**Kick-off memo: drive wheels for a robot vacuum**

A maker of round, self-steering robot vacuums wants to buy its drive wheels as finished units: one sprung, motor-driven wheel module for the left side and one for the right. The robot steers by their difference in speed. We plan 200,000 pairs a year.

What the customer needs, per module unless stated:

- The robot weighs 3.5 kg. A wheel carries 10 to 15 N, and must survive 60 N upward and 30 N sideways at the tread.
- Cruising speed 0.3 m/s; 0.2 N m continuous and 0.6 N m peak at the wheel; sills up to 20 mm.
- At least 25 mm of wheel travel. Where the floor falls away by 20 mm, the standing wheel still presses with 5 N. The robot must be told when a wheel hangs free.
- Distance reported in steps of 1 mm or finer, with direction.
- Supply: a 14.4 V battery and one two-wire motor bridge, held to 12 V and 1 A. The robot's keyed plugs have 2.0 mm pitch: six ways for drive and feedback, two for the hanging signal. Pole order is the same left and right.
- Room, with all movement: 130 mm long, 80 mm wide, 130 mm high. The pair weighs at most 400 g.
- The chassis has three M3 screw points. Two are 50.6 mm apart across the robot. The third lies 96.3 mm along from that line, 9.7 mm outboard of the outer one and 32 mm higher in the robot.
- Dust, lint and hair, indoors; 1,000 running hours without service. Dirt thrown by the wheel stays out of the robot.

Works cost should stay under €9 a pair, bought parts included. We are plastics moulders: the toolroom can cut at most 20 new moulds for this job, and assembly is by hand at bench presses, with no selecting or adjusting of parts.

The designer's answer:

Directions: x runs toward the robot's middle, y from hinge to wheel, z toward the floor. The hinge is the origin.

## What the floor asks

**1. A 69 mm wheel.** At 15 N, rolling over a 20 mm sill takes 15 × √(34.5² − 14.5²) = 470 N mm, inside the 0.6 N m peak. A 50 mm wheel needs less torque, but its axle stands only 5 mm above the sill's edge instead of 14.5, so it butts rather than climbs. Cruising is about 82 rpm, as the tyre grows by some 0.25 mm in radius when it is stretched on.

**2. Motor beside the wheel.** On one axis, the wheel (16 mm), the gear case up to the motor's face (16.8) and the motor with its sensor and wires (47.6) make 80.4 mm, over the limit before any cover. So motor and wheel lie on the same side of a flat gear case, 52 mm apart: 15 for the motor housing and 37 for the fender round the wheel.

## Letting the wheel drop

**3. A swinging arm.** A vertical slide needs guides that stay free in lint. A hinge needs one pin. The wheel sits 68.3 mm from it and swings 25°, which gives 29.6 mm of travel. The knuckle is 24.4 mm long; 30 N at the dropped tread loads each end with 30 × 83 / 24.4 = 102 N. Its bore is reamed to 3.1 mm, because a drafted hole would let the arm wobble on the 3 mm pin.

**4. A spring weaker than the robot.** The tension spring has 0.8 mm wire, 28 coils and a rate of about 0.29 N/mm. It pulls 9.8 N dropped and 14.7 N tucked in. At the wheel that is 9.8 × 36.4 / 66.5 = 5.4 N and 14.7 × 39.1 / 66.8 = 8.6 N; at 20 mm out, 11.4 × 38.3 / 68 = 6.4 N. As 8.6 N is below the wheel's least load of 10 N, the robot rests on hard stops and its height doesn't vary with load; the arm's own weight is still to be counted in. The price is no springing on flat floor.

**5. Stops and hanging signal.** A hollow keel under the motor meets a braced stop on the base. A wheel that is let go strikes it with an estimated 250 N, so a rib and a stay rise to the stop, and the stay leads to a screw pillar. The same keel face trips a lever switch about half a degree earlier. Tucked in, the gear case lies on the base's rail.

## Turning 12 V into 0.6 N m

**6. A brushed 370 motor.** A brushless one would need its own three-phase driver, against the cost aim and the two-wire bridge. At 1 A this motor gives about 15 mN m. With four meshes at 92%, 72% overall, the ratio must exceed 600 / (15 × 0.72) = 56. At 5 mN m the motor still turns 5,540 rpm, so the ratio must stay below 5,540 / 82 = 68. We take 57.6.

**7. Four spur meshes.** A worm at 40% would give 15 × 57.6 × 0.4 = 346 mN m, too little. The teeth are 12:38 and 14:36 at module 0.5, 13:39 at 0.6 and 14:33 at 0.7. The train zigzags in a case 14 mm thick. The last mesh is 7 mm wide, under a drum raised into the wheel. Peak torque puts 600 / 11.55 = 52 N on its teeth: 52 / (7 × 0.7 × 0.31) = 34 MPa at the output gear's roots. Brass, acetal, nylon, acetal and glass-filled nylon follow each other, so no mesh runs like on like.

**8. An overhung shaft in two bronze bushes.** At 60 N the 6 mm bush carries about 107 N: 107 / (6 × 4) = 4.5 MPa. At this speed plain bushes do, and they cost less than ball bearings. The second bush sits in the lid. One close spigot beside the shaft locates the lid and the farthest one clocks it in a slot. With 0.07 mm of play in short bushes the shaft runs free with the lid's bush up to 0.23 mm out of line.

**9. Counting at the motor.** Steps of 1 mm at the wheel would take a ring with about 218 edges. An eight-pole magnet on the motor's rear shaft gives 8 × 57.6 = 461 edges per channel and wheel turn, or 0.47 mm each. A two-channel Hall latch on the board, not drawn in the program, gives direction.

**10. Hair and thrown dirt.** A ring on the hub runs between a ring and the bearing boss on the shell, overlapping the outer ring by 3.4 mm. There is no rubbing seal to take torque. The fender wraps round the side of the tread that faces up into the robot.

## Seventeen moulds

**11. Only four shapes are handed.** Bracket, base, arm shell and lid take eight moulds. Tyre, hub, cap, four gears, sensor spacer and sensor cover take nine and serve both sides.

- Bracket, base, shell, lid, hub: PA6-GF30, injection moulded with 0.6° draft. At equal walls it weighs about half as much as aluminium, which serves the 400 g.
- Tyre: TPE, moulded with radial slides for the tread. Ten inner ribs key it to the hub.
- Hub cap: ABS, with four snap hooks.
- Output shaft: 23MnB4, headed with its collar and hexagon, knurled, tapped, hardened, and ground on the journals. Heading suits 400,000 a year and saves milling the hexagon.
- Hinge pin: 304 stainless, headed and knurled. Spring: 304 wire, coiled.
- Motor pinion: brass, turned and hobbed.
- Sensor board: FR4, soldered to the motor's tabs.

**Bought:** motors, magnets, gear pins, bushes, shims, switches, connectors, screws and washers.

**Wires:** six 1.1 mm wires leave the board's plug, are pinched in a comb on the sensor cover, and hang in a free loop to the base's socket. They bend there and not at their crimps. Two more join the switch to its own socket.

## Assembly and service

1. Press the pinion on the motor. Add spacer and board, solder, glue the magnet on 2 mm above the board, press the cover on and plug in the lead.
2. Press the main bush and gear pins into the shell, the end bush into the lid, and the output gear on its shaft.
3. Screw the motor in from the gear side. Add shaft, shim and gears; grease; close the lid with five screws.
4. Stretch the tyre on the hub. Press the wheel on, drive its screw and washer, and snap the cap in.
5. Fit switch and switch socket to the base.
6. Bring the arm into the bracket, press the hinge pin home, and screw the base on. Snap in the motor lead's socket and hook the spring.
7. Run both ways; check pulses and switch.

In service a module comes out with three screws and two plugs.

## Check against the brief

- 60 N upward: met in shaft and bushes (at worst 44 MPa in the small journal, whose hardened steel yields above 600, and 5.2 MPa in the end bush, which bears about 20 at rest); the mouldings are to be tested.
- 30 N sideways: met in the shaft (about 100 MPa with the wheel's 15 N added, under 300 even at its sharp step). The hinge pin's 14 MPa is shear alone; its bending is to be worked out. Bushes, shell and bracket to be tested.
- 0.3 m/s: met; 0.35 m/s available at rated torque.
- 0.2 and 0.6 N m: to be tested. The calculation gives 0.21 and 0.62 N m, a margin of only 4% that hangs on the assumed efficiency.
- 20 mm sill: enough torque; grip to be tested. Square on, friction alone would have to reach 31.3 / 14.5 = 2.2, and rubber gives about 1, so the tread's 2.4 mm lugs must hook the edge.
- Travel: met, 29.6 mm of 25. Force 20 mm out: met, 6.4 N of 5.
- Hanging signal: provided. The lever has only 0.28 mm to spare either way, so the tolerances of switch and mouldings must be added up and its reliability tested.
- Distance steps: 0.47 mm of 1 by calculation, with direction, but not shown until the Hall latch is drawn on the board.
- Supply and plugs: met, with a 12 V motor and keyed sockets of six and two ways at 2.0 mm. Pole order: met in both plugs. The right six-way socket is turned half round with its board, but its key and wires turn with it.
- Room: met, within 130, 80 and 130 mm. 114 mm long and 70 wide; 114 high, from the dropped tyre to the arm's fin when tucked in.
- Mass: met by estimate, about 360 g a pair; to be weighed.
- Chassis points: met, drawn at 50.6, 96.3, 9.7 and 32 mm.
- Dust, hair, thrown dirt and 1,000 hours: to be tested. The labyrinth has open gaps of about 1.5 mm, and motor brushes wear.
- €9: not costed; bought parts and work must be priced before release. Brushed motor, plain bushes, headed shaft and shared moulds serve it.
- 20 moulds: met, 17. Hand assembly without adjusting: to be tested, as the mouldings' scatter may use up nearly all of the 0.23 mm that the shaft's bushes may be out of line.

Trade-offs accepted: there is no brake. The robot can short the motor, which slows a turning wheel but doesn't lock a standing one. If its 1 A limit fails, a stalled motor gives 1.0 N m and 57 MPa at the output gear's roots. The second gear's plain nylon pinion bears about as much, and yields near 45 when moist: it needs a stronger grade, and stays open. The motor also makes 12 × 1.5 = 18 W of heat in a closed plastic housing, which could start a fire, and that we don't accept: the motor is bought with a built-in thermal cut-out, which stays off until the supply is cut. It is still to be proved before release, by stalling the motor without the robot's limit. The drop strike makes an estimated 80 MPa in the base, still to be tested. Moist PA6-GF30 breaks near 100, so fatigue is an open risk, and the stop needs more section if it cracks.

design.py (build123d, millimetres) builds the pieces and their assembly, and ends with product, the parts list, where each made piece names the folder of its shop programs. Its other words: bodies: what moves as one, the first standing still; joins: how the copies of a body hold; joints: a tree, each at 0 in the pose drawn; stops: copies that meet at the end of a range; couples: gears, screws, belts and cables; followers: pushed along until they touch; springs: their two ends; cables: drawn only; order: each copy with the way it comes from, and how far; show: about six seconds of the product at work; stands: false if it is held, hung or bolted down; mounted: what a wall, door or bench holds; part_of: the larger machine; carries: the load of its use; yearly: how many are made in a year; spec: the ratings, loads, sizes and flows of such a product; drives: what moves each axis. Part 1 of 2:

FILE: design.py
"""Left and right drive wheel modules of a robot vacuum, upside down, arms dropped.

A module's frame has its origin on the hinge, between lug and knuckle: x across toward the robot's middle, y along toward
the wheel, z up. Bracket and base are drawn in it. All that swings is drawn in the side frame: X along, Y up, Z across.
"""

import functools
import math

from build123d import *


def polar(centre, radius, angle):
    return centre[0] + radius * math.cos(math.radians(angle)), centre[1] + radius * math.sin(math.radians(angle))


def bearing(a, b):
    return math.degrees(math.atan2(b[1] - a[1], b[0] - a[0]))


def on_arm(u, v):
    """The point u from the motor toward the wheel and v above that line."""
    return polar(polar(MOTOR, u, ARM_SLOPE), v, ARM_SLOPE + 90)


def tucked(point):
    """Where a point of the arm lies with the wheel tucked in."""
    return polar((0, 0), math.hypot(*point), bearing((0, 0), point) - SWING)


def elbow(a, to_a, b, to_b):
    """The point at these distances from a and b, left of the line from a to b."""
    span = math.dist(a, b)
    return polar(a, to_a, bearing(a, b) + math.degrees(math.acos((to_a**2 + span**2 - to_b**2) / (2 * to_a * span))))


def ways(count):
    """The places of a plug's poles from its middle."""
    return [(k - (count - 1) / 2) * WAY for k in range(count)]


# ---- The pair on the table
HINGE_HEIGHT = 48
RIGHT_AT, RIGHT_TURN = (118.4, 52.3), 52.1
WHEEL_TURN = {"Left": 61, "Right": 93.3}

# ---- All mouldings
DRAFT, INSIDE_R = 0.6, 0.6
SLIP = 0.12  # play of a moulded hole on its pin, more than the 0.1 that it strays

# ---- Axes
MOTOR = (20.2, -8.3)
ARM_SLOPE, ARM_SPAN = 27, 52
WHEEL = on_arm(ARM_SPAN, 0)
SWING = 25  # 30 mm at the wheel

# ---- Gear train, 57.6 to 1
MESHES = [(0.5, 12, 38), (0.5, 14, 36), (0.6, 13, 39), (0.7, 14, 33)]  # module, pinion's teeth, wheel's teeth
PRESSURE_ANGLE, SHIFT, THINNING = 20, 0.3, 0.05  # pinions are shifted out and wheels in; each tooth gives half the backlash
CENTRES = [m * (pinion + wheel) / 2 for m, pinion, wheel in MESHES]
GEAR_1 = polar(MOTOR, CENTRES[0], ARM_SLOPE - 25)
GEAR_3 = polar(WHEEL, CENTRES[3], ARM_SLOPE + 193.5)
GEAR_2 = elbow(GEAR_1, CENTRES[1], GEAR_3, CENTRES[2])
AXES = [MOTOR, GEAR_1, GEAR_2, GEAR_3, WHEEL]
# wheel's back, its front, pinion's end; overlapping wheels stand 0.8 apart, of which end play takes 0.3, tilt 0.25 and moulding 0.1
GEAR_Z = [(-8.2, -10.2, -14.3), (-11, -13.7, -18.3), (-18.3, -14.5, -6.5)]
GEAR_WEB, GEAR_RIM, GEAR_HUB = 1.6, 1.4, 3.3
GEAR_RECESS_D, GEAR_RECESS_Z = 4.4, -16.9  # room for the lid's pin bosses
OUTPUT_Z, OUTPUT_HUB_Z, OUTPUT_WEB_Z = (-6.5, -13.5), (-8.5, -14.1), (-9.7, -11.7)  # the rim reaches round the main bush's boss
OUTPUT_RIM, OUTPUT_HUB_R, OUTPUT_NOSE_R = 1.9, 4.8, 3.8  # the hub's nose passes beside the third wheel
PINION_Z, PINION_BORE, PINION_EDGE = (-7.2, -11.2), 2, 0.2
PIN_D, PIN_BOSS_R, SEAT_LAND, SEAT_CAP = 2, 2.2, 3, 1.1
PIN_KNURL = (2.02, 2.8)  # across and long: drawn at its mean, with crests of 2.2
PINS = [(-5, 12), (-7, 12), (-1, 18)]  # floor of the seat in the shell, length
END_PLAY = 0.15
LID_BOSS_Z = [z - END_PLAY for z in (GEAR_Z[0][2], GEAR_RECESS_Z, GEAR_RECESS_Z)]

# ---- Output shaft and bushes
# short bushes on c8 journals let the shaft lean 0.02, so it runs free with the lid's bush 0.23 out of line; two mouldings and the lid's spigot make 0.22 at worst
SHAFT_D, JOURNAL_D, SHAFT_PLAY = 6, 3, 0.07
MAIN_BUSH, MAIN_BUSH_Z = (SHAFT_D, 10, 4), -7.4  # bore, outside, length, ISO 2795
END_BUSH, END_BUSH_Z = (JOURNAL_D, 6, 3), -17.9  # leaves the shaft 0.4 of float
SHAFT_HEX, HUB_GRIP = 5, 0.06  # the hub is pressed on a hexagon, and on the main journal's end
OUTPUT_BORE, OUTPUT_KNURL = 5, (5.02, 4.4)  # the gear is pressed on a straight knurl, across as headed and long; its crests are rolled up to 5.2
SHAFT_Z = (-17.4, 6.2)
COLLAR_D, COLLAR_Z = 8, -7.5
HUB_SEAT_Z, SHOULDER_Z = -1.8, 0.7  # the hub's round pilot begins, and stops on the shoulder under its hexagon
SHAFT_FLATS = (SHOULDER_Z, SHAFT_Z[1])  # the hexagon in the hub
BUSH_RIBS, BUSH_GRIP = 6, 0.2  # crush ribs in each seat, and how much their circle is under the bush
SHIM, WASHER = (JOURNAL_D, 6, 0.5), (3.2, 7, 0.5)  # the wheel screw draws its washer down on the shaft's end, steel on steel
M3, M3_CORE, M3_CLEAR, SHAFT_THREAD, SHAFT_DRILLED, WHEEL_SCREW_L = 3, 2.5, 3.3, 6.5, 8, 6

# ---- Motor, type 370, and encoder
CAN_D = 24.4
CAN_L, MOTOR_Z = 30.8, -3.5
CAN_END = MOTOR_Z + CAN_L
MOTOR_BOSS, MOTOR_SHAFT_D, MOTOR_SHAFT_OUT, MOTOR_SCREWS = (8, 1.8), 2, 8, 17  # the 370's face: a pilot boss and two M3
MOTOR_KNURL = (2.05, 4.3)  # across and long
MOTOR_SCREW_L, MOTOR_SCREW_IN, MOTOR_THREAD = 4, 1.5, 2  # the 370 takes 2 of screw at most
REAR_BOSS, TAB, TAB_PITCH = (6.4, 2.5), (2, 0.4, 5), 18
BOARD_R, BOARD_T, BOARD_TONGUE, BOARD_HOLE, TAB_HOLE, LEAD_HOLE = 11.5, 1, (11.8, 15), 3.4, 2.3, 0.75
SPACER_H, SPACER_FLOOR, ENCODER_R, ENCODER_WALL = 3.4, 0.7, 12, 1  # the spacer's floor lies between the header's tails and the can
BOARD_Z = CAN_END + SPACER_H
BOARD_TOP = BOARD_Z + BOARD_T
POSTS, POST_D, POST_L, POST_BOSS_R, POST_GRIP = [(-5.4, way * 6.2) for way in (-1, 1)], 2, 4, 1.9, 0.08  # they locate the board and hold the cover
MAGNET_D, MAGNET_T, MAGNET_GAP, SENSOR_R = 9, 2.5, 2, 5  # under the magnet's rim both fields in the board's plane reach 8 mT; the latch needs 2.6
HOOD_X, HOOD_H = 6, 6.5  # the encoder cover's flat side and its height
WAY, BOARD_WAYS, SWITCH_WAYS = 2, 6, 2  # JST PH pitch and pole counts
HEADER_X, HEADER, HEADER_OFFSET, HEADER_TAIL = 9, (4.5, 13.9, 6), -0.55, 3.4  # JST B6B-PH-K
PLUG_TOP, PLUG_GRIP = 8, 0.04  # JST PHR-6
WIRE_D, WIRE_BEND = 1.1, 3.3
WIRE_COLOURS = ("red", "orange", "yellow", "green", "blue", "black")  # poles 1 to 6, at the board and at the socket
LOOP_AT, LOOP_SPREAD = (38.7, 28, -27.5), 0.6  # the crown of the wires' free loop, and how they draw together there
COMB_X, COMB_SLOT, COMB_WIRE, COMB_TOP = (3.1, 4.9), 1, PLUG_TOP + WIRE_BEND, 12.4  # on the encoder's cover; heights over the board

# ---- Arm shell and lid
WALL = 1.4
HOUSING_R, SLEEVE_R, BORE_R, NOSE_R = 15, 13.7, 12.35, 14.2
HOUSING_Z, FACE_Z, SEAM_Z, LID_Z = 8.2, -6.3, -11.7, -20.3
FLOOR_Z = FACE_Z - WALL
SEAM_JOG = [(-2, -8.2), (2.2, -9.2), (5.5, SEAM_Z)]  # along the arm, across
CROWN, CROWN_R, LID_EDGE = [(-20, -8.2), (12.3, LID_Z), (56.6, LID_Z), (77, -8.5)], 42, 0.8
CREASE, HUMP = (*on_arm(14.5, 14), -2), (*on_arm(25, 8), 8)
CASE_SCREWS = [(on_arm(u, v), ARM_SLOPE + way) for u, v, way in ((0, -11.2, -90), (23.7, -14.3, -90), (48.7, -15.4, -90), (31.2, 11.3, 90), (4.7, 10.5, 70))]
CASE = [(*MOTOR, HOUSING_R), (*GEAR_1, 12.2), (*CASE_SCREWS[2][0], 3.8), (*WHEEL, NOSE_R), HUMP, CREASE]
TAPPING_D, TAPPING_PILOT, TAPPING_CLEAR, TAPPING_WELL, BOSS_R, SPIGOT = 2.2, 1.75, 2.6, 4.7, 2.3, 0.8
CASE_SCREW_Z, CASE_SCREW_L, PAD_Z = -13.8, 6.5, -5.7
LID_DATUM, LID_CLOCK, SPIGOT_FIT, SPIGOT_FREE = 2, 4, 0.04, 0.5  # the boss beside the shaft locates the lid, the farthest clocks it in a slot, the others are free
MOTOR_PAD_W, MOTOR_PAD_R, MOTOR_FLANGE, MOTOR_WELL = 8.8, 5.6, MOTOR_SCREW_L - MOTOR_SCREW_IN, 6.2
HOUSING_RIB = 3  # between the pockets that core out the housing
DRUM, DRUM_WALL, DRUM_Z = [(*GEAR_3, 6.4), (*WHEEL, 12.5)], 1.3, (-6, -4.6)  # the floor is raised over the last mesh, inside the wheel
MAIN_BOSS_R, MAIN_BOSS_Z, END_BOSS_R = 6.8, -2.5, 4
SHELL_RING, HUB_RING, RING_Z = (11, 12.2), (8.4, 9.6), (-3.8, -0.4)  # labyrinth
FENDER_R, FENDER_T, FENDER_END = 35.4, 1.6, -6
FENDER_EDGES, FENDER_EDGE_Z = [(198, 257), (318, 354)], 10.2  # raised between these angles
FENDER_TABS, FENDER_TAB_SPAN, FENDER_TAB_Z = (324, 335, 346), 6.5, 11.4
LIP = (30.2, 11.1, 1.4)  # the fender's near end: centre and radius
FIN, FIN_Z, FIN_R = [(29, -17), (35.5, -HINGE_HEIGHT), (50.5, -HINGE_HEIGHT), (47.5, -16.3), (38, -8)], (7, 9.4), 3
FIN_RIB, FIN_PAD = [(35.6, -37.5), (46.5, -46.8)], ((47.2, -45), 2.5, 1.2)  # the pad at the rib's end: centre, radius, height
FIN_GUSSET = ((31, -17.5), 78, 11, 10, 2)  # root, slope, length, height and thickness
KNUCKLE_R, KNUCKLE_Z = 4.1, (0.4, 24.8)
KNUCKLE_BORE = 3.1  # reamed, because a drafted bore would let the arm wobble
WEB, WEB_Z, WEB_EDGE = [(2.3, 3.95), (-0.8, -3.4), (8.5, -7.5), (10.5, -1.5), (9.2, 1.6)], (1.9, 21.6), 0.5
WEB_CORE_AT, WEB_CORE = 5.6, (4.4, 2)
SLEEVE_BENDS = [(20.5, 15.5, -7), (6.2, 15.3, 6.3)]  # along, across, radius of the S-shaped edge
KEEL_Y, KEEL_TOP, KEEL_END, KEEL_Z = (19.7, 22), -19, -33.3, (-7.5, 18.2)  # a wheel that is let go strikes the drop stop with 250 N
KEEL_HEEL = (25.5, -27.5)  # the keel's back flares to this width from that height
STRUT, STRUT_W, CRADLE = ((12.5, -18.5), (19, KEEL_END)), 2.3, (232, 296)  # the keel's front leg, and the arc of the housing that runs on over both legs
HOOK_Y, HOOK_Z, HOOK_W, HOOK_KNEE = (14, 17.4), -17, 3, (21, -25)
HOOK_AT, HOOK_END, HOOK_BARB, HOOK_STEP = -37, -40, 1.6, 0.3  # the step is where the mould's halves meet on the strut

# ---- Wheel
TYRE_R, SHOULDER_R, ROOT_R, BEAD_R = 34.5, 33.8, 32.1, 27.8
TYRE_W, TYRE_Z, TREAD_W, BEAD_W = 16, 3.2, 14, 2
LUGS, LUG_L, LUG_SKEW, LUG_DRAFT, LUG_CORNER = 30, 4, 1.3, 6, 0.3
CHEVRON_W, BLOCK_W = 6.1, 3.2
BARS, BAR_T = (0, 7, 15, 22), 1  # the lugs that a thin bar follows
TIE_W, TIE_H = 0.8, 0.9
RIM_R, RIM_W = 29.8, 12.2
TYRE_STRETCH = 0.25  # the tyre is drawn unstretched; on the hub it grows by about as much
KEYS, KEY_W, KEY_H = 10, 2.4, 0.8
RIM_BORES, HUB_WEB_Z = (27.6, 26.8), (1, 3)  # under and over the web
HUB_BOSS_R, HUB_TOP, HUB_RIBS, RIB_T, RIB_Z = 5, SHAFT_Z[1], 8, 1.1, 5.6
CAP_R, CAP_Z, CAP_DISH = 27.6, 11, 1
CAP_T, CLIPS, CLIP_R, CLIP_W, CLIP_BARB = 1.3, 4, (24.9, 26.1), 5, 0.75
SKIRT_H, SKIRT_GAP = 2.4, 10  # centres the cap in the rim and takes side blows; it stops so many degrees from each hook
CLIP_CATCH, CLIP_RAMP = HUB_WEB_Z[0] - 0.3, 0.45  # a square ledge holds the cap; the ramp at its root springs each hook 0.15 on its window's edge

# ---- Bracket
COVER_END, COVER_REAR, COVER_CORNER, COVER_WALL, COVER_EDGE = 47.7, 33.3, 2.5, 2, 0.6
FRONT, FRONT_WALL, PARTING, RIM = -4.3, 2.8, -16, -36
DECK, NOSE_ROUND = 4.6, 3.9
RIM_STEPS = [(9, RIM), (14, -32.5), (25.5, -31.5), (26.3, -23.5), (36, -21)]
COVER_BENDS = [(16.7, 6.8, 8.5), (18.4, 22, -6)]  # across, along, radius of the S-shaped edge
BAY, BAY_WALL, BAY_EDGE = (0, 25.2), 2.9, 0.3
LUG_TIP, LUG_HEEL = (-14.4, 6.6), (-8.3, FRONT)
LUG_SLOT, LUG_SLOT_END = (-10.8, -1.4), 3.3
NOTCH = -4.9
PIN_BOSS, PIN_CHEEKS = (4.8, -3.3), (30, 42)  # the boss is cored out between its cheeks
EARS, EAR_AT, EAR_R, EAR_HOLE, EAR_T = (-5.8, 44.8), -7.3, 2.9, 3.4, 6
DIMPLE, DIMPLE_D, PIP_D = (30.4, 9.2), 3.2, 0.9
PEG_AT, PEG = 23.1, (1.2, 0.6, 4)  # crush rib on the front wall: wide, proud, long
HINGE_D, HINGE_END = 3, 47.2
HINGE_SEAT = HINGE_D + SLIP
HINGE_L, HINGE_EDGE = 56, 0.3
HINGE_KNURL = (3.15, 5)  # across and long, as headed; its crests are rolled up to 3.35
FEET, FOOT_AT, FOOT_TOP, FOOT_SPIGOT, FOOT_SCREW_L = (3.6, 20), -0.3, -28.5, (4.4, 1.6), 8
LUG_RIBS, LUG_RIB_T, ARM_ROOM = (-1.4, -6.2), 2.2, 0.8

# ---- Base, with switch, sockets and spring
BASE_WALL, BASE_RIM = 2, -39.5
BASE_FLOOR = BASE_WALL - HINGE_HEIGHT
TRAY, FIN_SLOT = (39.5, 31.5), (5.3, 11.1, 13)  # far corner; the slot's two sides and its end
RAIL_X, RAIL_START, RAIL_END, RAIL_EAR = (-22.3, -8.7), 20, 93, 89
RAIL_EAR_TOP = BASE_RIM + 0.6  # the screw's head seats clear of the walls
BASE_PLAN = [(-9.5, FRONT + 0.2), (TRAY[0], FRONT + 0.2), TRAY, (FIN_SLOT[1], TRAY[1]), FIN_SLOT[1:], (FIN_SLOT[0], FIN_SLOT[2]), (FIN_SLOT[0], 29), (RAIL_X[1], 34), (RAIL_X[1], RAIL_END), (RAIL_X[0], RAIL_END), (RAIL_X[0], RAIL_START)]
BASE_RIBS = [((-9, 37.8), (7.4, 8.6)), ((-9, 4.3), (21.6, 22.8)), ((3.4, 5.1), (2.3, 13)), ((11.3, 13.7), (FRONT + 2, 24))]  # from and to, across and along
BASE_RIB_TOP = -40.2
STAY = ((KEEL_Z[1] + ARM_ROOM, 20.9), (FOOT_AT, 24))  # beside the keel's path; as high as its pillar, so that the drop stop's blow goes into the screw's seat
PILLAR_R, FOOT_SCREW_Z = 3.3, -39.1
DROP_STOP_X, DROP_STOP_TOP = (11.4, 14.9), -30.5
TUCK_STOP_Y = (50, 61)
POST_AT, POST_W, SPRING_Z = 80, 3, -40
SPRING_X = HOOK_Z + HOOK_W / 2
# with its initial tension it pulls 14.7 N tucked in and 9.8 N dropped: 8.6 and 5.4 N at the wheel, so the host rides on the tuck stops
SPRING_WIRE, SPRING_D, SPRING_COILS, SPRING_TENSION = 0.8, 8.4, 28, 2
SPRING_EYE = 9.6  # from crown to coils: long hooks keep the coils clear of the arm's knee with the wheel tucked in
SPRING_FREE = (SPRING_COILS + 1) * SPRING_WIRE + 2 * SPRING_EYE
SPRING_FROM, SPRING_TO = (SPRING_X, HOOK_Y[0] - SPRING_WIRE, HOOK_AT), (SPRING_X, POST_AT + POST_W / 2 + SPRING_WIRE, SPRING_Z)  # the crowns of its eyes
SPRING_L = math.dist(SPRING_FROM, SPRING_TO)
SWITCH, SWITCH_HOLES, SWITCH_FOOT = (12.8, 6.5, 5.8), (6.5, 2), 1.5
SWITCH_TRIPS, SWITCH_LEAST = 6.39, 5.83  # the lever's tip over the holes: where it switches, and the most that it may be pressed
SWITCH_AT = (21.6, KEEL_Y[1] + 5.97, -31.4)  # on the keel's drafted face the tip ends midway between; stop and switch stand on one moulding and meet that one face
SWITCH_PEG, SWITCH_SCREW_AT = [(SWITCH_AT[0] + way * SWITCH_HOLES[0] / 2, SWITCH_AT[1]) for way in (-1, 1)]
SWITCH_SCREW, SWITCH_PILOT = (1.7, 10), (1.3, 5)  # across, long
LEVER_HINGE, LEVER, LEVER_LEAST, LEVER_PRESSED, LEVER_FREE = (-5.4, 5.3), (10.8, 0.3, 3.2), 2, 3, 12.5
TERMINAL, TERMINAL_PITCH = (0.5, 3.5, 1.2), 5.08
SOCKETS = {BOARD_WAYS: (33, 18.7), SWITCH_WAYS: (24.9, 14.7)}  # the motor's and the switch's, by their poles
SOCKET_W, SOCKET_ENDS, SOCKET_Z, SOCKET_BOOT, SOCKET_PLATE = 5.4, 2.6, (-3.6, 6.4), 3, (-45.6, -44)

LOW = (Align.CENTER, Align.CENTER, Align.MIN)
ARM_PLANE = Plane((*MOTOR, 0), x_dir=(*polar((0, 0), 1, ARM_SLOPE), 0), z_dir=(*polar((0, 0), 1, ARM_SLOPE - 90), 0))  # along the arm, across


# ---- Outlines and drafted bodies


def belt(rounds, inset=0.0):
    """The outline that runs anticlockwise round circles (x, y, radius); a negative radius is a hollow, 0 a corner."""
    rounds = [((x, y), r - inset) for x, y, r in rounds]
    pairs = list(zip(rounds, rounds[1:] + rounds[:1]))
    ways = [bearing(a, b) - math.degrees(math.asin((rb - ra) / math.dist(a, b))) for (a, ra), (b, rb) in pairs]
    with BuildSketch() as sketch:
        with BuildLine():
            for k, ((a, ra), (b, rb)) in enumerate(pairs):
                if ra:
                    turn = (ways[k] - ways[k - 1]) % 360 - (360 if ra < 0 else 0)
                    ThreePointArc(*[polar(a, ra, ways[k - 1] - 90 + turn * f) for f in (0, 0.5, 1)])
                Line(polar(a, ra, ways[k] - 90), polar(b, rb, ways[k] - 90))
        make_face()
    return sketch.sketch


def shape(points, radii=None):
    """A polygon; radii rounds corners by their numbers."""
    with BuildSketch() as sketch:
        with BuildLine():
            Polyline(*points, close=True)
        make_face()
        for k, radius in (radii or {}).items():
            fillet(sketch.vertices().sort_by_distance((*points[k], 0))[0], radius)
    return sketch.sketch


def disc(centre, radius):
    return Pos(*centre) * Sketch([Face(Wire.make_circle(radius))])


def pane(xs, ys):
    return shape([(xs[0], ys[0]), (xs[1], ys[0]), (xs[1], ys[1]), (xs[0], ys[1])])


def tie(centre, radius, way, reach):
    """A boss that runs on into the wall beside it."""
    with BuildSketch() as sketch:
        SlotCenterPoint(polar(centre, reach / 2, way), centre, 2 * radius)
    return sketch.sketch


def sector(centre, radii, angles):
    with BuildSketch() as sketch:
        with BuildLine():
            arcs = [ThreePointArc(*[polar(centre, r, a) for a in (angles[0], sum(angles) / 2, angles[1])]) for r in radii]
            for end in (0, 1):
                Line(arcs[0] @ end, arcs[1] @ end)
        make_face()
    return sketch.sketch


def blunted(sketch, radius):
    """The sketch with its sharp outer corners rounded."""
    return offset(offset(sketch, -radius, mode=Mode.PRIVATE), radius, mode=Mode.PRIVATE)


def prism(sketch, z0, z1, plane=Plane.XY):
    return plane.location * Solid.extrude(Pos(0, 0, z0) * sketch.face(), (0, 0, z1 - z0))


def drafted(sketch, z0, z1, true_at=None, angle=DRAFT, plane=Plane.XY):
    """A body that narrows from z0 toward z1. It has the sketch's size at z0, or at true_at."""
    body = prism(sketch, z0, z1)
    sides = [face for face in body.faces() if abs(face.normal_at().Z) < 0.01]
    neutral = Plane((0, 0, z0 if true_at is None else true_at), z_dir=(0, 0, math.copysign(1, z1 - z0)))
    return plane.location * body.draft(sides, neutral, angle)


def pocket(sketch, mouth, floor, true_at=None):
    """A drafted hollow, rounded where its walls meet its floor."""
    hollow = drafted(sketch, mouth, floor, true_at)
    return hollow.fillet(INSIDE_R, hollow.faces().sort_by(Axis.Z)[0 if floor < mouth else -1].edges())


def parted(sketch, z0, parting, z1):
    """A body that narrows both ways from the mould's parting."""
    return drafted(sketch, parting, z0).fuse(drafted(sketch, parting, z1))


def rod(centre, d, z0, z1):
    return prism(disc(centre, d / 2), z0, z1)


def cored(centre, d, z0, z1):
    """A moulded hole that narrows from its mouth at z0 to d at z1."""
    return drafted(disc(centre, d / 2), z0, z1, true_at=z1)


def seat(centre, d, mouth, floor):
    """A moulded seat for a press fit: a drafted entry, then a parallel land that grips."""
    land = floor - math.copysign(SEAT_LAND, floor - mouth)
    return rod(centre, d, land, floor).fuse(cored(centre, d, mouth, land)) if abs(land - mouth) > 1 else rod(centre, d, mouth, floor)


def ribbed_seat(centre, d, mouth, floor):
    """A bush's seat: a drafted hole of its size, with sharp ribs that the bush crushes."""
    crest = (d - BUSH_GRIP) / 2
    rib = prism(shape([(crest, 0), (crest + 0.5, -0.5), (crest + 0.5, 0.5)]), mouth, floor)
    return cored(centre, d, mouth, floor).cut(*[Pos(*centre) * Rot(0, 0, (k + 0.5) * 360 / BUSH_RIBS) * rib for k in range(BUSH_RIBS)])


def ring(centre, radii, z0, z1):
    return drafted(disc(centre, radii[1]) - disc(centre, radii[0]), z0, z1)


def lead_in(centre, d, z, way, size=0.3):
    """The chamfer at the mouth z of a hole that runs toward way, 1 or -1."""
    return Solid.make_cone(d / 2 + size, d / 2 - 0.2, size + 0.2, Plane((*centre, z), z_dir=(0, 0, way)))


def hexagon(flats):
    with BuildSketch() as sketch:
        RegularPolygon(flats / 2, 6, major_radius=False)
    return sketch.sketch


def teeth(module, count, shift):
    """An involute gear with full round roots; a tooth lies on +X."""
    pitch = module * count / 2
    base, tip, root = pitch * math.cos(math.radians(PRESSURE_ANGLE)), pitch + module * (1 + shift), pitch - module * (1.25 - shift)
    involute = lambda r: math.sqrt((r / base) ** 2 - 1) - math.acos(base / r)
    thick = module * (math.pi / 2 + 2 * shift * math.tan(math.radians(PRESSURE_ANGLE))) - THINNING
    start = max(base, root + 0.3 * module)
    flank = [(r, math.degrees(thick / (2 * pitch) + involute(pitch) - involute(r))) for r in (start + (tip - start) * f for f in (0, 0.15, 0.4, 0.7, 1))]
    edges, step = [], 360 / count
    for k in range(count):
        at = lambda r, a: polar((0, 0), r, k * step + a)
        rising, falling = [at(r, -a) for r, a in flank], [at(r, a) for r, a in flank[::-1]]
        edges += [Edge.make_spline([Vector(p) for p in rising]), Edge.make_three_point_arc(rising[-1], at(tip, 0), falling[0])]
        edges += [Edge.make_spline([Vector(p) for p in falling]), Edge.make_three_point_arc(falling[-1], at(root, step / 2), at(start, step - flank[0][1]))]
    return Sketch([Face(Wire(edges))])


def handed(piece, plane):
    with BuildPart() as other:
        add(piece.mirror(plane))
    return other.part


# ---- Bracket


def bracket_room():
    """The room under the motor cover and the lug, open toward the base and toward the wheel."""
    inside, far = FRONT + FRONT_WALL, COVER_REAR + 8
    lean = math.tan(math.radians(DRAFT))
    roof, hump = DECK - COVER_WALL, HOUSING_R - COVER_WALL
    foot = (MOTOR[0] - math.sqrt(hump**2 - (roof - MOTOR[1]) ** 2), roof)
    with BuildSketch() as side:
        with BuildLine():
            Polyline(foot, (PIN_BOSS[0] + 0.1, roof), PIN_BOSS, (inside, PIN_BOSS[1]), (inside + lean * (RIM - 2 - PIN_BOSS[1]), RIM - 2), (far, RIM - 2), (far, MOTOR[1] + hump), polar(MOTOR, hump, 90))
            RadiusArc(foot, polar(MOTOR, hump, 90), hump)
        make_face()
        fillet(side.vertices().sort_by_distance((*PIN_BOSS, 0))[0], 3.5)
    end, rear = COVER_END - COVER_WALL - 0.1, COVER_REAR - COVER_WALL
    plan = shape([(-20, -10), (end, -10), (end, rear), (end - 1.2, rear), (end - 1.2, far - 1), (-20, far - 1)], {2: 0.8})
    between = drafted(pane(PIN_CHEEKS, (inside, PIN_BOSS[0] + 1)), PIN_BOSS[1], roof)
    between = between.fillet(1.5, [between.edges().group_by(Axis.Z)[-1].sort_by(Axis.Y)[0]])
    room = prism(side.sketch, -25, 55, Plane.YZ) & drafted(plan, RIM - 1, 10, true_at=PARTING)
    return room.fuse(between).cut(knuckle_notch(RIM)).solid()


def knuckle_notch(z):
    return drafted(pane(BAY, (FRONT - 1, 1)), 12, z, true_at=DECK)


def bracket_bay():
    """Where the arm swings, between the lug and the cover's S-shaped edge; it opens upward."""
    inside, far, edge = FRONT + BAY_WALL, COVER_REAR + 10, COVER_BENDS[1][0] + COVER_BENDS[1][2]
    plan = belt([(BAY[0], inside, 0), (BAY[1], inside, 0), *COVER_BENDS, (edge, far, 0), (-22, far, 0), (-22, LUG_TIP[1], 0), (BAY[0], LUG_TIP[1], 0)])
    return drafted(plan, 12, RIM, true_at=DECK)


@functools.cache
def make_left_bracket():
    lean = math.tan(math.radians(DRAFT))
    step = (MOTOR[0] - math.sqrt(HOUSING_R**2 - (DECK - MOTOR[1]) ** 2), DECK)
    crest, nose = polar(MOTOR, HOUSING_R, 90), (FRONT + lean * (DECK - PARTING), DECK)
    with BuildPart() as bracket:
        with BuildSketch(mode=Mode.PRIVATE) as side:
            with BuildLine():
                Polyline(step, nose, (FRONT, PARTING), (FRONT + lean * (PARTING - RIM), RIM), *RIM_STEPS, (RIM_STEPS[-1][0], crest[1]), crest)
                RadiusArc(step, crest, HOUSING_R)
            make_face()
            for corner, radius in ((nose, NOSE_ROUND), (step, 0.8)):
                fillet(side.vertices().sort_by_distance((*corner, 0))[0], radius)
        heel = polar(LUG_HEEL, 2, bearing(LUG_TIP, LUG_HEEL))
        plan = shape([heel, (COVER_END, heel[1]), (COVER_END, COVER_REAR), (LUG_TIP[0], COVER_REAR), LUG_TIP], {2: COVER_CORNER})
        add(prism(side.sketch, -20, 50, Plane.YZ) & drafted(plan, PARTING, 10))
        fillet([e for e in bracket.edges() if e.bounding_box().min.Z > 0 and e.bounding_box().min.X > COVER_END - 1], COVER_EDGE)
        add(prism(side.sketch, -20, 50, Plane.YZ) & drafted(plan, PARTING, RIM - 1))
        add(bracket_room(), mode=Mode.SUBTRACT)
        add(bracket_bay(), mode=Mode.SUBTRACT)
        add(knuckle_notch(NOTCH), mode=Mode.SUBTRACT)
        straight = bracket.edges().filter_by(Axis.X) + bracket.edges().filter_by(Axis.Y)
        fillet([e for e in straight if abs(e.center().Z - DECK) < 0.01 and e.center().Y > 0 and e.center().X < BAY[1] + 1], BAY_EDGE)  # round the lug, and on along the S
        slot = pane((0, LUG_SLOT_END), (0, DECK + 1)) - disc((-0.3, 0), DECK + 0.1)
        add(prism(slot, *LUG_SLOT, Plane.YZ), mode=Mode.SUBTRACT)  # the barrel shows in the lug's tab
        gusset = pane((FRONT + 1, PIN_BOSS[0] - 0.6), (PARTING + 2, 0)) - disc(tucked(MOTOR), HOUSING_R + ARM_ROOM)
        for x in LUG_RIBS:  # they carry the lug, and clear the gear case
            add(prism(gusset, -10, 0, Plane.YZ) & drafted(pane((x - LUG_RIB_T / 2, x + LUG_RIB_T / 2), (FRONT, 10)), 1, PARTING))
        for x in EARS:
            ear = tie((x, EAR_AT), EAR_R, 90, 6) & pane((x - 5, x + 5), (EAR_AT - 5, FRONT + 1))
            add(drafted(ear, PARTING, PARTING + EAR_T))
            add(cored((x, EAR_AT), EAR_HOLE - 0.1, PARTING + EAR_T, PARTING), mode=Mode.SUBTRACT)  # for a 3 mm chassis screw
            add(lead_in((x, EAR_AT), EAR_HOLE, PARTING + EAR_T, -1, 0.2), mode=Mode.SUBTRACT)
        add(drafted(pane((PEG_AT - PEG[0] / 2, PEG_AT + PEG[0] / 2), (FRONT - PEG[1], FRONT + 1)), PARTING, PARTING - PEG[2]))  # crush rib
        for x in FEET:
            add(drafted(tie((x, FOOT_AT), BOSS_R + 0.3, -90, 2) & pane((x - 4, x + 4), (FRONT + 1, 4)), RIM, FOOT_TOP))
            add(rod((x, FOOT_AT), FOOT_SPIGOT[0], RIM, RIM - FOOT_SPIGOT[1]))
            add(cored((x, FOOT_AT), TAPPING_PILOT - 0.1, RIM - FOOT_SPIGOT[1], FOOT_TOP), mode=Mode.SUBTRACT)
        add(rod(DIMPLE, DIMPLE_D, DECK, DECK - 0.6), mode=Mode.SUBTRACT)
        add(rod(DIMPLE, PIP_D, DECK - 0.6, DECK - 0.1))
        add(hinge_bore(-20, 50), mode=Mode.SUBTRACT)
        add(Plane.YZ.location * lead_in((0, 0), HINGE_SEAT, COVER_END, -1, 0.5), mode=Mode.SUBTRACT)
    return bracket.part


def hinge_bore(x0, x1):
    return prism(disc((0, 0), HINGE_SEAT / 2), x0, x1, Plane.YZ)


def make_right_bracket():
    return handed(make_left_bracket(), Plane.YZ)


# ---- Base: closes the bracket, and carries switch, sockets, stops and the spring's post


def round_socket(poles, margin):
    """The outline of a socket in the base, with a margin all round."""
    (x, y), w, length = SOCKETS[poles], SOCKET_W / 2 + margin, (poles * WAY + SOCKET_ENDS) / 2 + margin
    return pane((x - w, x + w), (y - length, y + length))


def base_pockets():
    """What is cored out from below: screw wells, the switch's plinth, the sockets' recess and the window under the post's barb."""
    (sx, sy, sz), bottom = SWITCH_AT, -HINGE_HEIGHT
    wells = [cored((x, FOOT_AT), TAPPING_WELL, bottom, FOOT_SCREW_Z) for x in FEET]
    plinth = drafted(pane((sx - 7.4, sx + 4.6), (sy - 2.6, TRAY[1] - 2.1)), bottom, sz - SWITCH[2] / 2 - WALL)
    plinth -= drafted(tie(SWITCH_SCREW_AT, 1.9, 0, 3), sz, sz - SWITCH[2] / 2 - SWITCH_PILOT[1] - 1)
    recess = drafted(round_socket(BOARD_WAYS, 1.5) + round_socket(SWITCH_WAYS, 1.6), bottom, SOCKET_PLATE[0])
    window = drafted(pane((SPRING_X - 2, SPRING_X + 2), (POST_AT + POST_W / 2 - 0.2, POST_AT + 4)), bottom, SPRING_Z + 1, angle=1)
    return [*wells, plinth, recess, window]


@functools.cache
def make_left_base():
    (sx, sy, sz), bottom = SWITCH_AT, -HINGE_HEIGHT
    plan = shape(BASE_PLAN, {k: 2 for k in (0, 1, 2, 3, 6, 7, 8, 9, 10)})
    with BuildPart() as base:
        add(drafted(plan, bottom, BASE_RIM))
        add(pocket(offset(plan, -BASE_WALL, kind=Kind.INTERSECTION, mode=Mode.PRIVATE), BASE_RIM + 1, BASE_FLOOR), mode=Mode.SUBTRACT)
        add(drafted(pane((-25, -7), (FRONT + BASE_WALL + 0.2, RAIL_START + 1)), BASE_RIM + 1, BASE_FLOOR), mode=Mode.SUBTRACT)  # room for the arm's hook and the spring
        add(drafted(pane((LUG_HEEL[0] + 0.5, TRAY[0] - 2.2), (FRONT + 0.4, FRONT + BAY_WALL)), BASE_FLOOR, RIM))  # meets the bracket's front wall
        for x in FEET:
            add(drafted(disc((x, FOOT_AT), PILLAR_R), BASE_FLOOR, RIM))
        add(drafted(pane(*STAY), BASE_FLOOR, RIM))
        roots = [(x, sum(STAY[1]) / 2) for x in STAY[0]] + [(x, FRONT + BAY_WALL) for x in (FEET[0] - 2 * PILLAR_R, sum(FEET) / 2)] + [(FEET[0], FOOT_AT + PILLAR_R)]
        fillet([base.edges().sort_by_distance((*at, BASE_FLOOR))[0] for at in roots], INSIDE_R)
        fillet([base.edges().sort_by_distance((x, FOOT_AT + PILLAR_R, (BASE_FLOOR + RIM) / 2))[0] for x in STAY[0]], INSIDE_R)
        for rib in BASE_RIBS:
            add(drafted(pane(*rib), BASE_FLOOR, BASE_RIB_TOP))
        # dropped, the keel meets a buttressed stop beside the switch
        add(drafted(pane(DROP_STOP_X, (KEEL_Y[1] - 0.05, KEEL_Y[1] + 2.6)), BASE_FLOOR, DROP_STOP_TOP, true_at=KEEL_END))
        add(drafted(pane((DROP_STOP_X[0] - 0.05, DROP_STOP_X[0] + 2.4), (KEEL_Y[1] + 1, TRAY[1] - 1.5)), BASE_FLOOR, DROP_STOP_TOP))
        brace = shape([(FIN_SLOT[2], BASE_FLOOR), (KEEL_Y[1] + 2, BASE_FLOOR), (KEEL_Y[1] + 2, KEEL_END - 1), (KEEL_Y[1], KEEL_END - 1), (FIN_SLOT[2], BASE_RIB_TOP)])
        for xs, _ in (BASE_RIBS[3], STAY):  # a rib and the stay rise to the stop, and carry the blow to the screws
            add(prism(brace, *xs, Plane.YZ) & drafted(pane(xs, (0, TRAY[1])), BASE_FLOOR, KEEL_END))
        # tucked in, the gear case lies on the rail's inner wall, under the wheel's axle
        case = Plane.YZ.location * Rot(0, 0, -SWING) * drafted(belt(CASE), HOUSING_Z, SEAM_Z)
        add(drafted(pane((RAIL_X[1] - BASE_WALL + 0.05, RAIL_X[1] - 0.15), TUCK_STOP_Y), BASE_RIM, KEEL_END + 1).cut(case))
        # plinth, peg and pilot hole for the drop switch; a fence behind it sets its place
        add(drafted(pane((DROP_STOP_X[0] + 2, sx + 6.5), (sy - 4.4, TRAY[1] - 0.3)), BASE_FLOOR, sz - SWITCH[2] / 2))
        add(drafted(pane((sx - 6, sx + 6), (sy + SWITCH_FOOT, TRAY[1] - 0.5)), sz - SWITCH[2] / 2, sz - TERMINAL[2] / 2 - 0.6))
        add(drafted(disc(SWITCH_PEG, (SWITCH_HOLES[1] - SLIP) / 2), sz - SWITCH[2] / 2, sz + 2))
        chamfer(base.edges().group_by(Axis.Z)[-1], 0.3)
        add(cored(SWITCH_SCREW_AT, SWITCH_PILOT[0], sz - SWITCH[2] / 2, sz - SWITCH[2] / 2 - SWITCH_PILOT[1]), mode=Mode.SUBTRACT)
        # plate and windows for the two sockets
        for poles in SOCKETS:
            add(drafted(round_socket(poles, 3), BASE_FLOOR, SOCKET_PLATE[1]))
        add([prism(round_socket(poles, 0.1), *SOCKET_PLATE) for poles in SOCKETS], mode=Mode.SUBTRACT)
        # post for the spring's eye, with a barb
        post = pane((SPRING_X - POST_W / 2, SPRING_X + POST_W / 2), (POST_AT - POST_W / 2, POST_AT + POST_W / 2))
        add(drafted(post, BASE_FLOOR, SPRING_Z + 3, true_at=SPRING_Z))
        add(prism(pane((SPRING_X - 1.3, SPRING_X + 1.3), (POST_AT, POST_AT + POST_W / 2 + HOOK_BARB)), SPRING_Z + 1, SPRING_Z + 3))
        add(prism(pane((RAIL_X[0] + 1, RAIL_X[1] - 1), (POST_AT - 1, POST_AT + 0.6)), BASE_FLOOR, SPRING_Z - 2.5))
        # third fixing, for a 3 mm chassis screw
        add(drafted(tie((SPRING_X, RAIL_EAR), EAR_R + 0.4, 90, 0.4), BASE_FLOOR, RAIL_EAR_TOP))
        add(cored((SPRING_X, RAIL_EAR), EAR_HOLE - 0.1, RAIL_EAR_TOP, bottom), mode=Mode.SUBTRACT)
        add(base_pockets(), mode=Mode.SUBTRACT)
        for x in FEET:
            add(rod((x, FOOT_AT), FOOT_SPIGOT[0] + SLIP, RIM, RIM - FOOT_SPIGOT[1]), mode=Mode.SUBTRACT)
            add(rod((x, FOOT_AT), TAPPING_CLEAR, RIM, FOOT_SCREW_Z), mode=Mode.SUBTRACT)
    return base.part


def make_right_base():
    return handed(make_left_base(), Plane.YZ)


# ---- Arm shell and lid


def beside_seam(z, reach=80):
    """All between the gearbox's seam and the level z."""
    return prism(shape([(-reach, SEAM_JOG[0][1]), *SEAM_JOG, (reach, SEAM_Z), (reach, z), (-reach, z)]), -reach, reach, ARM_PLANE)


def wheel_well():
    return drafted(disc(WHEEL, FENDER_R), FENDER_TAB_Z + 1, FACE_Z, true_at=FACE_Z)


def motor_bore():
    """The motor's bore and pilot, and the pockets beside the pad that it is screwed to."""
    pockets = disc(MOTOR, BORE_R - 0.3) - tie(on_arm(-15, 0), MOTOR_PAD_W / 2, ARM_SLOPE, 30) - disc(MOTOR, MOTOR_PAD_R)
    pilot = [cored(MOTOR, MOTOR_BOSS[0], MOTOR_Z, FLOOR_Z), lead_in(MOTOR, MOTOR_BOSS[0] + 0.1, MOTOR_Z, -1)]
    return [cored(MOTOR, 2 * BORE_R, KNUCKLE_Z[1], MOTOR_Z), *pilot, *[drafted(face, MOTOR_Z, PAD_Z) for face in pockets.faces()]]


def housing_pockets():
    """Core out the two corners between motor and fender."""
    inside = belt([(*MOTOR, HOUSING_R), *CASE[1:4], (*LIP[:2], 0), (*CREASE[:2], CREASE[2])], WALL + 0.2) & disc(MOTOR, 26)
    corners = inside - disc(MOTOR, SLEEVE_R + 0.1) - disc(WHEEL, FENDER_R + FENDER_T) - tie(MOTOR, HOUSING_RIB / 2, ARM_SLOPE, 30)
    return [drafted(face, FIN_Z[1], PAD_Z, true_at=HOUSING_Z) for face in blunted(corners, 0.7).faces()]


def main_bush_seat():
    return [ribbed_seat(WHEEL, MAIN_BUSH[1], MAIN_BUSH_Z, MAIN_BUSH_Z + MAIN_BUSH[2]), lead_in(WHEEL, MAIN_BUSH[1], MAIN_BUSH_Z, 1)]


def drum_room():
    """The room of the last mesh above the gearbox's floor, round the main bush's boss."""
    boss = drafted(disc(WHEEL, MAIN_BOSS_R), DRUM_Z[0], MAIN_BUSH_Z)
    return drafted(belt(DRUM), FLOOR_Z - 1, DRUM_Z[0], true_at=DRUM_Z[0]).cut(boss)


def strut_at(z, behind=0.0):
    """The point at this height on the front of the keel's strut, or so far behind it."""
    (y0, z0), (y1, z1) = STRUT
    return y0 + (y1 - y0) * (z - z0) / (z1 - z0) + behind, z


def keel():
    """A wedge under the motor, whose tip strikes the drop stop and the switch."""
    tip = KEEL_END - HOOK_STEP
    return parted(shape([STRUT[0], strut_at(tip), (KEEL_Y[1], tip), (KEEL_Y[1], KEEL_HEEL[1]), (KEEL_HEEL[0], KEEL_TOP)]), KEEL_Z[0], HOUSING_Z, KEEL_Z[1])


def keel_pocket():
    """It cores the keel out to two legs: the strut, and the upright at its back."""
    apex = KEEL_END + 2 * STRUT_W
    between = shape([strut_at(KEEL_TOP, STRUT_W), strut_at(apex, STRUT_W), (KEEL_Y[0], apex), (KEEL_HEEL[0] - 3.5, KEEL_TOP)]) - disc(MOTOR, SLEEVE_R + 0.1)
    return drafted(blunted(between, 0.8), KEEL_Z[1] + 1, PAD_Z, true_at=HOUSING_Z)


def hook_relief():
    """The room beside the spring's hook, in front of the keel and under it."""
    front, back, knee, floor = HOOK_Y[0] - HOOK_BARB - 1, KEEL_Y[1] + 1, HOOK_KNEE[1] - 1, HOOK_Z + HOOK_W
    side = [(front, knee), (front, HOOK_END - 1), (back, HOOK_END - 1), (back, KEEL_END), strut_at(KEEL_END, HOOK_STEP), strut_at(knee, HOOK_STEP)]
    return drafted(shape(side), KEEL_Z[1] + 1, floor, true_at=floor)


def hook():
    """The keel runs on beside the lid as a knee, and carries a grooved finger for the spring's eye."""
    (front, back), barb = HOOK_Y, HOOK_Y[0] - HOOK_BARB
    groove = [(front, HOOK_AT + 4), (barb, HOOK_AT + 2), (barb, HOOK_AT + 0.9), (front, HOOK_AT + 0.7), (front, HOOK_AT - 0.9), (barb, HOOK_AT - 1.3)]
    knee = [(back, HOOK_AT + 4), (HOOK_KNEE[0], HOOK_KNEE[1] - 2), (HOOK_KNEE[0], KEEL_TOP), strut_at(KEEL_TOP, HOOK_STEP), strut_at(HOOK_KNEE[1] - 1.5, HOOK_STEP)]
    return drafted(shape([*groove, (barb, HOOK_END), (back - 1, HOOK_END), (back, HOOK_AT - 1), *knee]), KEEL_Z[0] + 1, HOOK_Z, true_at=HOOK_Z)


def fin_gusset():
    root, slope, length, height, thick = FIN_GUSSET
    side = shape([(0, FIN_Z[0] + 0.5), (0, FIN_Z[0] - height), (2, FIN_Z[0] - height), (length, FIN_Z[0]), (length, FIN_Z[0] + 0.5)])
    rib = prism(side, -thick, thick, Plane.XZ) & drafted(pane((-1, length + 1), (-thick / 2, thick / 2)), FIN_Z[1], FLOOR_Z, true_at=FIN_Z[0])
    return Pos(*root) * Rot(0, 0, -slope) * rib


def web_core():
    way = bearing((0, 0), MOTOR)
    return tie(polar(polar((0, 0), WEB_CORE_AT, way), (WEB_CORE[0] - WEB_CORE[1]) / 2, way - 90), WEB_CORE[1] / 2, way + 90, WEB_CORE[0] - WEB_CORE[1])

@functools.cache
def make_left_shell():
    outer = FENDER_R + FENDER_T
    with BuildPart() as shell:
        # gear case, hollowed round its bosses
        add(drafted(belt(CASE), HOUSING_Z, SEAM_Z))
        # motor housing and fender, with the wheel's well cut out of them
        notch = elbow(WHEEL, outer + 3.05, MOTOR, HOUSING_R + 3.05)
        housing = [(*MOTOR, HOUSING_R), (*notch, -3), (*WHEEL, outer), (*polar(WHEEL, outer - 0.99, FENDER_END), 1), LIP, CREASE]
        add(drafted(belt(housing), HOUSING_Z, FLOOR_Z))
        add(prism(shape(FIN, {1: FIN_R, 2: FIN_R}), *FIN_Z))
        add(prism(tie(FIN_RIB[0], 0.6, bearing(*FIN_RIB), math.dist(*FIN_RIB)), FIN_Z[1], FIN_Z[1] + 0.4))
        add(drafted(disc(*FIN_PAD[:2]), FIN_Z[1], FIN_Z[1] + FIN_PAD[2], angle=25))
        add(fin_gusset())
        for angles in FENDER_EDGES:
            add(prism(sector(WHEEL, (FENDER_R - 1, outer - 0.1), angles), HOUSING_Z, FENDER_EDGE_Z))
        for angle in FENDER_TABS:
            add(prism(sector(WHEEL, (FENDER_R - 1, outer - 0.2), (angle - FENDER_TAB_SPAN / 2, angle + FENDER_TAB_SPAN / 2)), FENDER_EDGE_Z, FENDER_TAB_Z))
        add(wheel_well(), mode=Mode.SUBTRACT)
        # sleeve and web end in an S; the knuckle runs on
        sleeve = drafted(disc(MOTOR, SLEEVE_R), HOUSING_Z, KNUCKLE_Z[1]).fuse(parted(shape(WEB, {4: WEB_EDGE}), WEB_Z[0], HOUSING_Z, KNUCKLE_Z[1]))
        low = SLEEVE_BENDS[0][1] + SLEEVE_BENDS[0][2]
        edge = belt([(-10, 0, 0), (40, 0, 0), (40, low, 0), *SLEEVE_BENDS, (-10, WEB_Z[1], 0)])
        add(sleeve & prism(edge, -30, 30, Plane.XZ))
        add(parted(disc((0, 0), KNUCKLE_R), KNUCKLE_Z[0], HOUSING_Z, KNUCKLE_Z[1]))
        add([drafted(web_core(), z, HOUSING_Z, true_at=HOUSING_Z) for z in KNUCKLE_Z], mode=Mode.SUBTRACT)
        add(rod((0, 0), KNUCKLE_BORE, *KNUCKLE_Z), mode=Mode.SUBTRACT)
        add([lead_in((0, 0), KNUCKLE_BORE, z, way, 0.4) for z, way in zip(KNUCKLE_Z, (1, -1))], mode=Mode.SUBTRACT)
        # the housing runs on under the motor, and roots the keel along its whole length
        add(drafted(sector(MOTOR, (BORE_R - 1, HOUSING_R), CRADLE), HOUSING_Z, KEEL_Z[1]))
        add(keel())
        add(hook().cut(drafted(belt(CASE, -0.3), LID_Z, SEAM_JOG[0][1], true_at=SEAM_JOG[0][1], angle=-DRAFT)))
        add([hook_relief(), keel_pocket()], mode=Mode.SUBTRACT)
        add((beside_seam(LID_Z) & prism(belt(CASE, -0.1), LID_Z, FLOOR_Z)), mode=Mode.SUBTRACT)
        # gear room
        room = belt(CASE, WALL + 0.15) - [tie(at, BOSS_R + 0.3, way, 5) for at, way in CASE_SCREWS]
        add(pocket(blunted(room, 0.8), SEAM_Z - 1, FLOOR_Z, true_at=FLOOR_Z), mode=Mode.SUBTRACT)
        add(motor_bore(), mode=Mode.SUBTRACT)
        add(housing_pockets(), mode=Mode.SUBTRACT)
        for way in (-1, 1):
            at = on_arm(way * MOTOR_SCREWS / 2, 0)
            add(drafted(disc(at, MOTOR_WELL / 2), FLOOR_Z, MOTOR_Z - MOTOR_FLANGE), mode=Mode.SUBTRACT)
            add(rod(at, M3_CLEAR, FLOOR_Z, MOTOR_Z), mode=Mode.SUBTRACT)
        # drum over the last mesh, with the main bush's seat inside the labyrinth's ring
        add(drafted(belt(DRUM, -DRUM_WALL), FACE_Z, DRUM_Z[1]))
        add(drum_room(), mode=Mode.SUBTRACT)
        add(drafted(disc(WHEEL, MAIN_BOSS_R), DRUM_Z[1], MAIN_BOSS_Z))
        add(ring(WHEEL, SHELL_RING, DRUM_Z[1], RING_Z[1]))
        add(main_bush_seat(), mode=Mode.SUBTRACT)
        add(rod(WHEEL, SHAFT_D + 1, MAIN_BUSH_Z, MAIN_BOSS_Z), mode=Mode.SUBTRACT)
        # seats of the gear pins
        for at, zs, (floor, _), (inside, outside) in zip(AXES[1:4], GEAR_Z, PINS, [(FLOOR_Z, FACE_Z), (FLOOR_Z, FACE_Z), DRUM_Z]):
            top = max(zs) + END_PLAY
            add(drafted(disc(at, PIN_BOSS_R), inside, top))
            add(drafted(disc(at, PIN_BOSS_R), outside, floor + SEAT_CAP))
            add([seat(at, PIN_D, top, floor), lead_in(at, PIN_D, top, 1)], mode=Mode.SUBTRACT)
        # screw bosses, whose ends enter the lid
        for at, _ in CASE_SCREWS:
            add(drafted(disc(at, BOSS_R), FLOOR_Z, SEAM_Z - SPIGOT, true_at=SEAM_Z))
            if math.dist(at, WHEEL) < FENDER_R:
                add(rod(at, 2 * BOSS_R - 0.6, FACE_Z, PAD_Z))
            add([cored(at, TAPPING_PILOT - 0.05, SEAM_Z - SPIGOT, CASE_SCREW_Z + CASE_SCREW_L + 0.6), lead_in(at, TAPPING_PILOT, SEAM_Z - SPIGOT, 1)], mode=Mode.SUBTRACT)
    return shell.part


def make_right_shell():
    return handed(make_left_shell(), Plane.XY)


def lid_body(inset, edge):
    """The lid's outside, or with an inset the room in it: its crown thins toward both ends."""
    crown = [(u, z + inset * (1.06 if z > LID_Z else 1)) for u, z in CROWN]
    under = prism(shape([*crown, (crown[-1][0], 0), (crown[0][0], 0)], {1: CROWN_R, 2: CROWN_R}), -40, 40, ARM_PLANE)
    body = (drafted(belt(CASE, inset), FACE_Z, LID_Z - 1, true_at=HOUSING_Z) & under).solid()
    walls = [e for face in body.faces() if abs(face.normal_at().Z) < 0.1 for e in face.edges()]
    return body.fillet(edge, [e for e in walls if walls.count(e) == 1 and e.center().Z < FACE_Z - 0.1])


def spigot_socket(number):
    """The lid's socket for this screw boss: close and round at the datum, a slot toward the datum at the clock, wide at the others."""
    at, datum = CASE_SCREWS[number][0], CASE_SCREWS[LID_DATUM][0]
    outline = disc(at, BOSS_R + (SPIGOT_FIT if number == LID_DATUM else SPIGOT_FREE) / 2)
    if number == LID_CLOCK:
        outline = tie(polar(at, -SPIGOT_FREE / 2, bearing(at, datum)), BOSS_R + SPIGOT_FIT / 2, bearing(at, datum), SPIGOT_FREE)
    return drafted(outline, FLOOR_Z, SEAM_Z - SPIGOT, true_at=SEAM_Z)


def lid_room():
    """The gears' room in the lid, between its bosses."""
    bosses = [drafted(disc(at, GEAR_RECESS_D / 2 - 0.25), LID_Z, top, true_at=top) for at, top in zip(AXES[1:4], LID_BOSS_Z)]
    bosses += [drafted(disc(WHEEL, END_BOSS_R), LID_Z, END_BUSH_Z + END_BUSH[2], true_at=END_BUSH_Z)]
    bosses += [drafted(tie(at, TAPPING_WELL / 2 + 1.1, way, 3), LID_Z, SEAM_Z, true_at=SEAM_Z) for at, way in CASE_SCREWS]
    return lid_body(WALL, INSIDE_R).cut(*bosses).fuse(*[spigot_socket(k) for k in range(len(CASE_SCREWS))])


@functools.cache
def make_left_lid():
    with BuildPart() as lid:
        add(lid_body(0, LID_EDGE))
        add(beside_seam(0), mode=Mode.SUBTRACT)
        add(lid_room(), mode=Mode.SUBTRACT)
        # seats and screw wells
        for at, top, (floor, length) in zip(AXES[1:4], LID_BOSS_Z, PINS):
            add([rod(at, PIN_D + SLIP, top, floor - length - 0.3), lead_in(at, PIN_D + SLIP, top, -1)], mode=Mode.SUBTRACT)
        add(ribbed_seat(WHEEL, END_BUSH[1], END_BUSH_Z + END_BUSH[2], END_BUSH_Z), mode=Mode.SUBTRACT)
        add(lead_in(WHEEL, END_BUSH[1], END_BUSH_Z + END_BUSH[2], -1, 0.2), mode=Mode.SUBTRACT)
        for at, _ in CASE_SCREWS:
            add(cored(at, TAPPING_WELL, LID_Z - 1, CASE_SCREW_Z), mode=Mode.SUBTRACT)
            add(rod(at, TAPPING_CLEAR, CASE_SCREW_Z, SEAM_Z), mode=Mode.SUBTRACT)
    return lid.part


def make_right_lid():
    return handed(make_left_lid(), Plane.XY)


# ---- Gears


def root_radius(module, count, shift):
    return module * (count / 2 - 1.25 + shift)


def compound_gear(stage):
    """The wheel of one mesh, its back on z = 0, under the pinion of the next."""
    (module, _, count), (next_module, next_count, _) = MESHES[stage : stage + 2]
    back, front, end = GEAR_Z[stage]
    face, length = abs(front - back), abs(end - back)
    with BuildPart() as gear:
        extrude(teeth(module, count, -SHIFT), face, dir=(0, 0, 1))
        add(ring((0, 0), (GEAR_HUB, root_radius(module, count, -SHIFT) - GEAR_RIM), 0, face - GEAR_WEB), mode=Mode.SUBTRACT)
        add(prism(teeth(next_module, next_count, SHIFT), face, length))
        add(rod((0, 0), PIN_D + SLIP, 0, length), mode=Mode.SUBTRACT)
        if stage == 1:
            add(rod((0, 0), GEAR_RECESS_D, abs(GEAR_RECESS_Z - back), length), mode=Mode.SUBTRACT)
        if stage == 2:
            add(rod((0, 0), GEAR_RECESS_D, 0, abs(GEAR_RECESS_Z - back)), mode=Mode.SUBTRACT)
    return gear.part


def make_first_gear():
    return compound_gear(0)


def make_second_gear():
    return compound_gear(1)


def make_third_gear():
    return compound_gear(2)


def output_cup():
    """The hollow in the output gear's back: it clears the bush's boss and the shaft's collar, and goes on round the hub to the web."""
    module, _, count = MESHES[3]
    cup = drafted(disc((0, 0), root_radius(module, count, -SHIFT) - OUTPUT_RIM), 0, OUTPUT_Z[0] - OUTPUT_WEB_Z[0])
    return cup.cut(drafted(disc((0, 0), OUTPUT_HUB_R), *[OUTPUT_Z[0] - z for z in (OUTPUT_WEB_Z[0], OUTPUT_HUB_Z[0])]))


def make_output_gear():
    """Its back lies on z = 0."""
    module, _, count = MESHES[3]
    face, web, nose = [OUTPUT_Z[0] - z for z in (OUTPUT_Z[1], OUTPUT_WEB_Z[1], OUTPUT_HUB_Z[1])]
    with BuildPart() as gear:
        extrude(teeth(module, count, -SHIFT), face, dir=(0, 0, 1))
        add([output_cup(), ring((0, 0), (OUTPUT_HUB_R, root_radius(module, count, -SHIFT) - OUTPUT_RIM), face, web)], mode=Mode.SUBTRACT)
        add(rod((0, 0), 2 * OUTPUT_NOSE_R, face, nose))
        add(rod((0, 0), OUTPUT_BORE, 0, nose), mode=Mode.SUBTRACT)
    return gear.part


def make_pinion():
    face = PINION_Z[0] - PINION_Z[1]
    with BuildPart() as pinion:
        extrude(teeth(*MESHES[0][:2], SHIFT), face, dir=(0, 0, 1))
        add([rod((0, 0), PINION_BORE, 0, face), lead_in((0, 0), PINION_BORE, face, -1, PINION_EDGE)], mode=Mode.SUBTRACT)
    return pinion.part


def shaft_profile(stock=0.0):
    """Radius and height from the small journal's end to the wheel's end, with stock on the two journals."""
    small, main, corner = (JOURNAL_D - SHAFT_PLAY) / 2 + stock, (SHAFT_D - SHAFT_PLAY) / 2 + stock, SHAFT_HEX / math.sqrt(3) - 0.05
    (start, end), (back, front), seat = SHAFT_Z, OUTPUT_HUB_Z, OUTPUT_KNURL[0] / 2
    return [
        (0, start), (small - 0.3, start), (small, start + 0.3), (small, front), (seat - 0.3, front), (seat, front + 0.3), (seat, back),
        (COLLAR_D / 2, back), (COLLAR_D / 2, COLLAR_Z), (main, COLLAR_Z), (main, SHOULDER_Z - 0.2), (corner, SHOULDER_Z), (corner, end - 0.4), (corner - 0.4, end), (0, end),
    ]


def make_output_shaft():
    floor = SHAFT_Z[1] - SHAFT_DRILLED
    with BuildPart() as shaft:
        revolve(Plane.XZ * shape(shaft_profile()), Axis.Z)
        add(prism(disc((0, 0), COLLAR_D) - hexagon(SHAFT_HEX), *SHAFT_FLATS), mode=Mode.SUBTRACT)
        add([rod((0, 0), M3, SHAFT_Z[1], SHAFT_Z[1] - SHAFT_THREAD), rod((0, 0), M3_CORE, SHAFT_Z[1], floor)], mode=Mode.SUBTRACT)
        add(Solid.make_cone(M3_CORE / 2, 0, 0.3 * M3_CORE, Plane((0, 0, floor), z_dir=(0, 0, -1))), mode=Mode.SUBTRACT)
    return shaft.part


def hinge_profile():
    """Radius and height from the knurled end to the plain one."""
    plain, knurl, length, edge = HINGE_D / 2, HINGE_KNURL[0] / 2, HINGE_KNURL[1], HINGE_EDGE
    return [(0, 0), (knurl - edge, 0), (knurl, edge), (knurl, length - edge), (plain, length), (plain, HINGE_L - edge), (plain - edge, HINGE_L), (0, HINGE_L)]


def make_hinge_pin():
    with BuildPart() as pin:
        revolve(Plane.XZ * shape(hinge_profile()), Axis.Z)
    return pin.part


# ---- Wheel


def tread_block(points, sharp=(), top=TYRE_R + 0.1, angle=LUG_DRAFT):
    """A lug that stands on the tyre at +X; its points are round the tyre and across it, at the level top. Its sharp corners are rounded."""
    return drafted(shape(points, dict.fromkeys(sharp, LUG_CORNER)), ROOT_R - 1, top, true_at=top, angle=angle, plane=Plane.YZ)


def tread_places(pitches):
    """Places round the tyre, counted in lugs from the chevron whose tip lies on +X."""
    return Locations(*[Rot(0, 0, k * 360 / LUGS - math.degrees((LUG_L + LUG_SKEW) / 2 / TYRE_R)) for k in pitches])
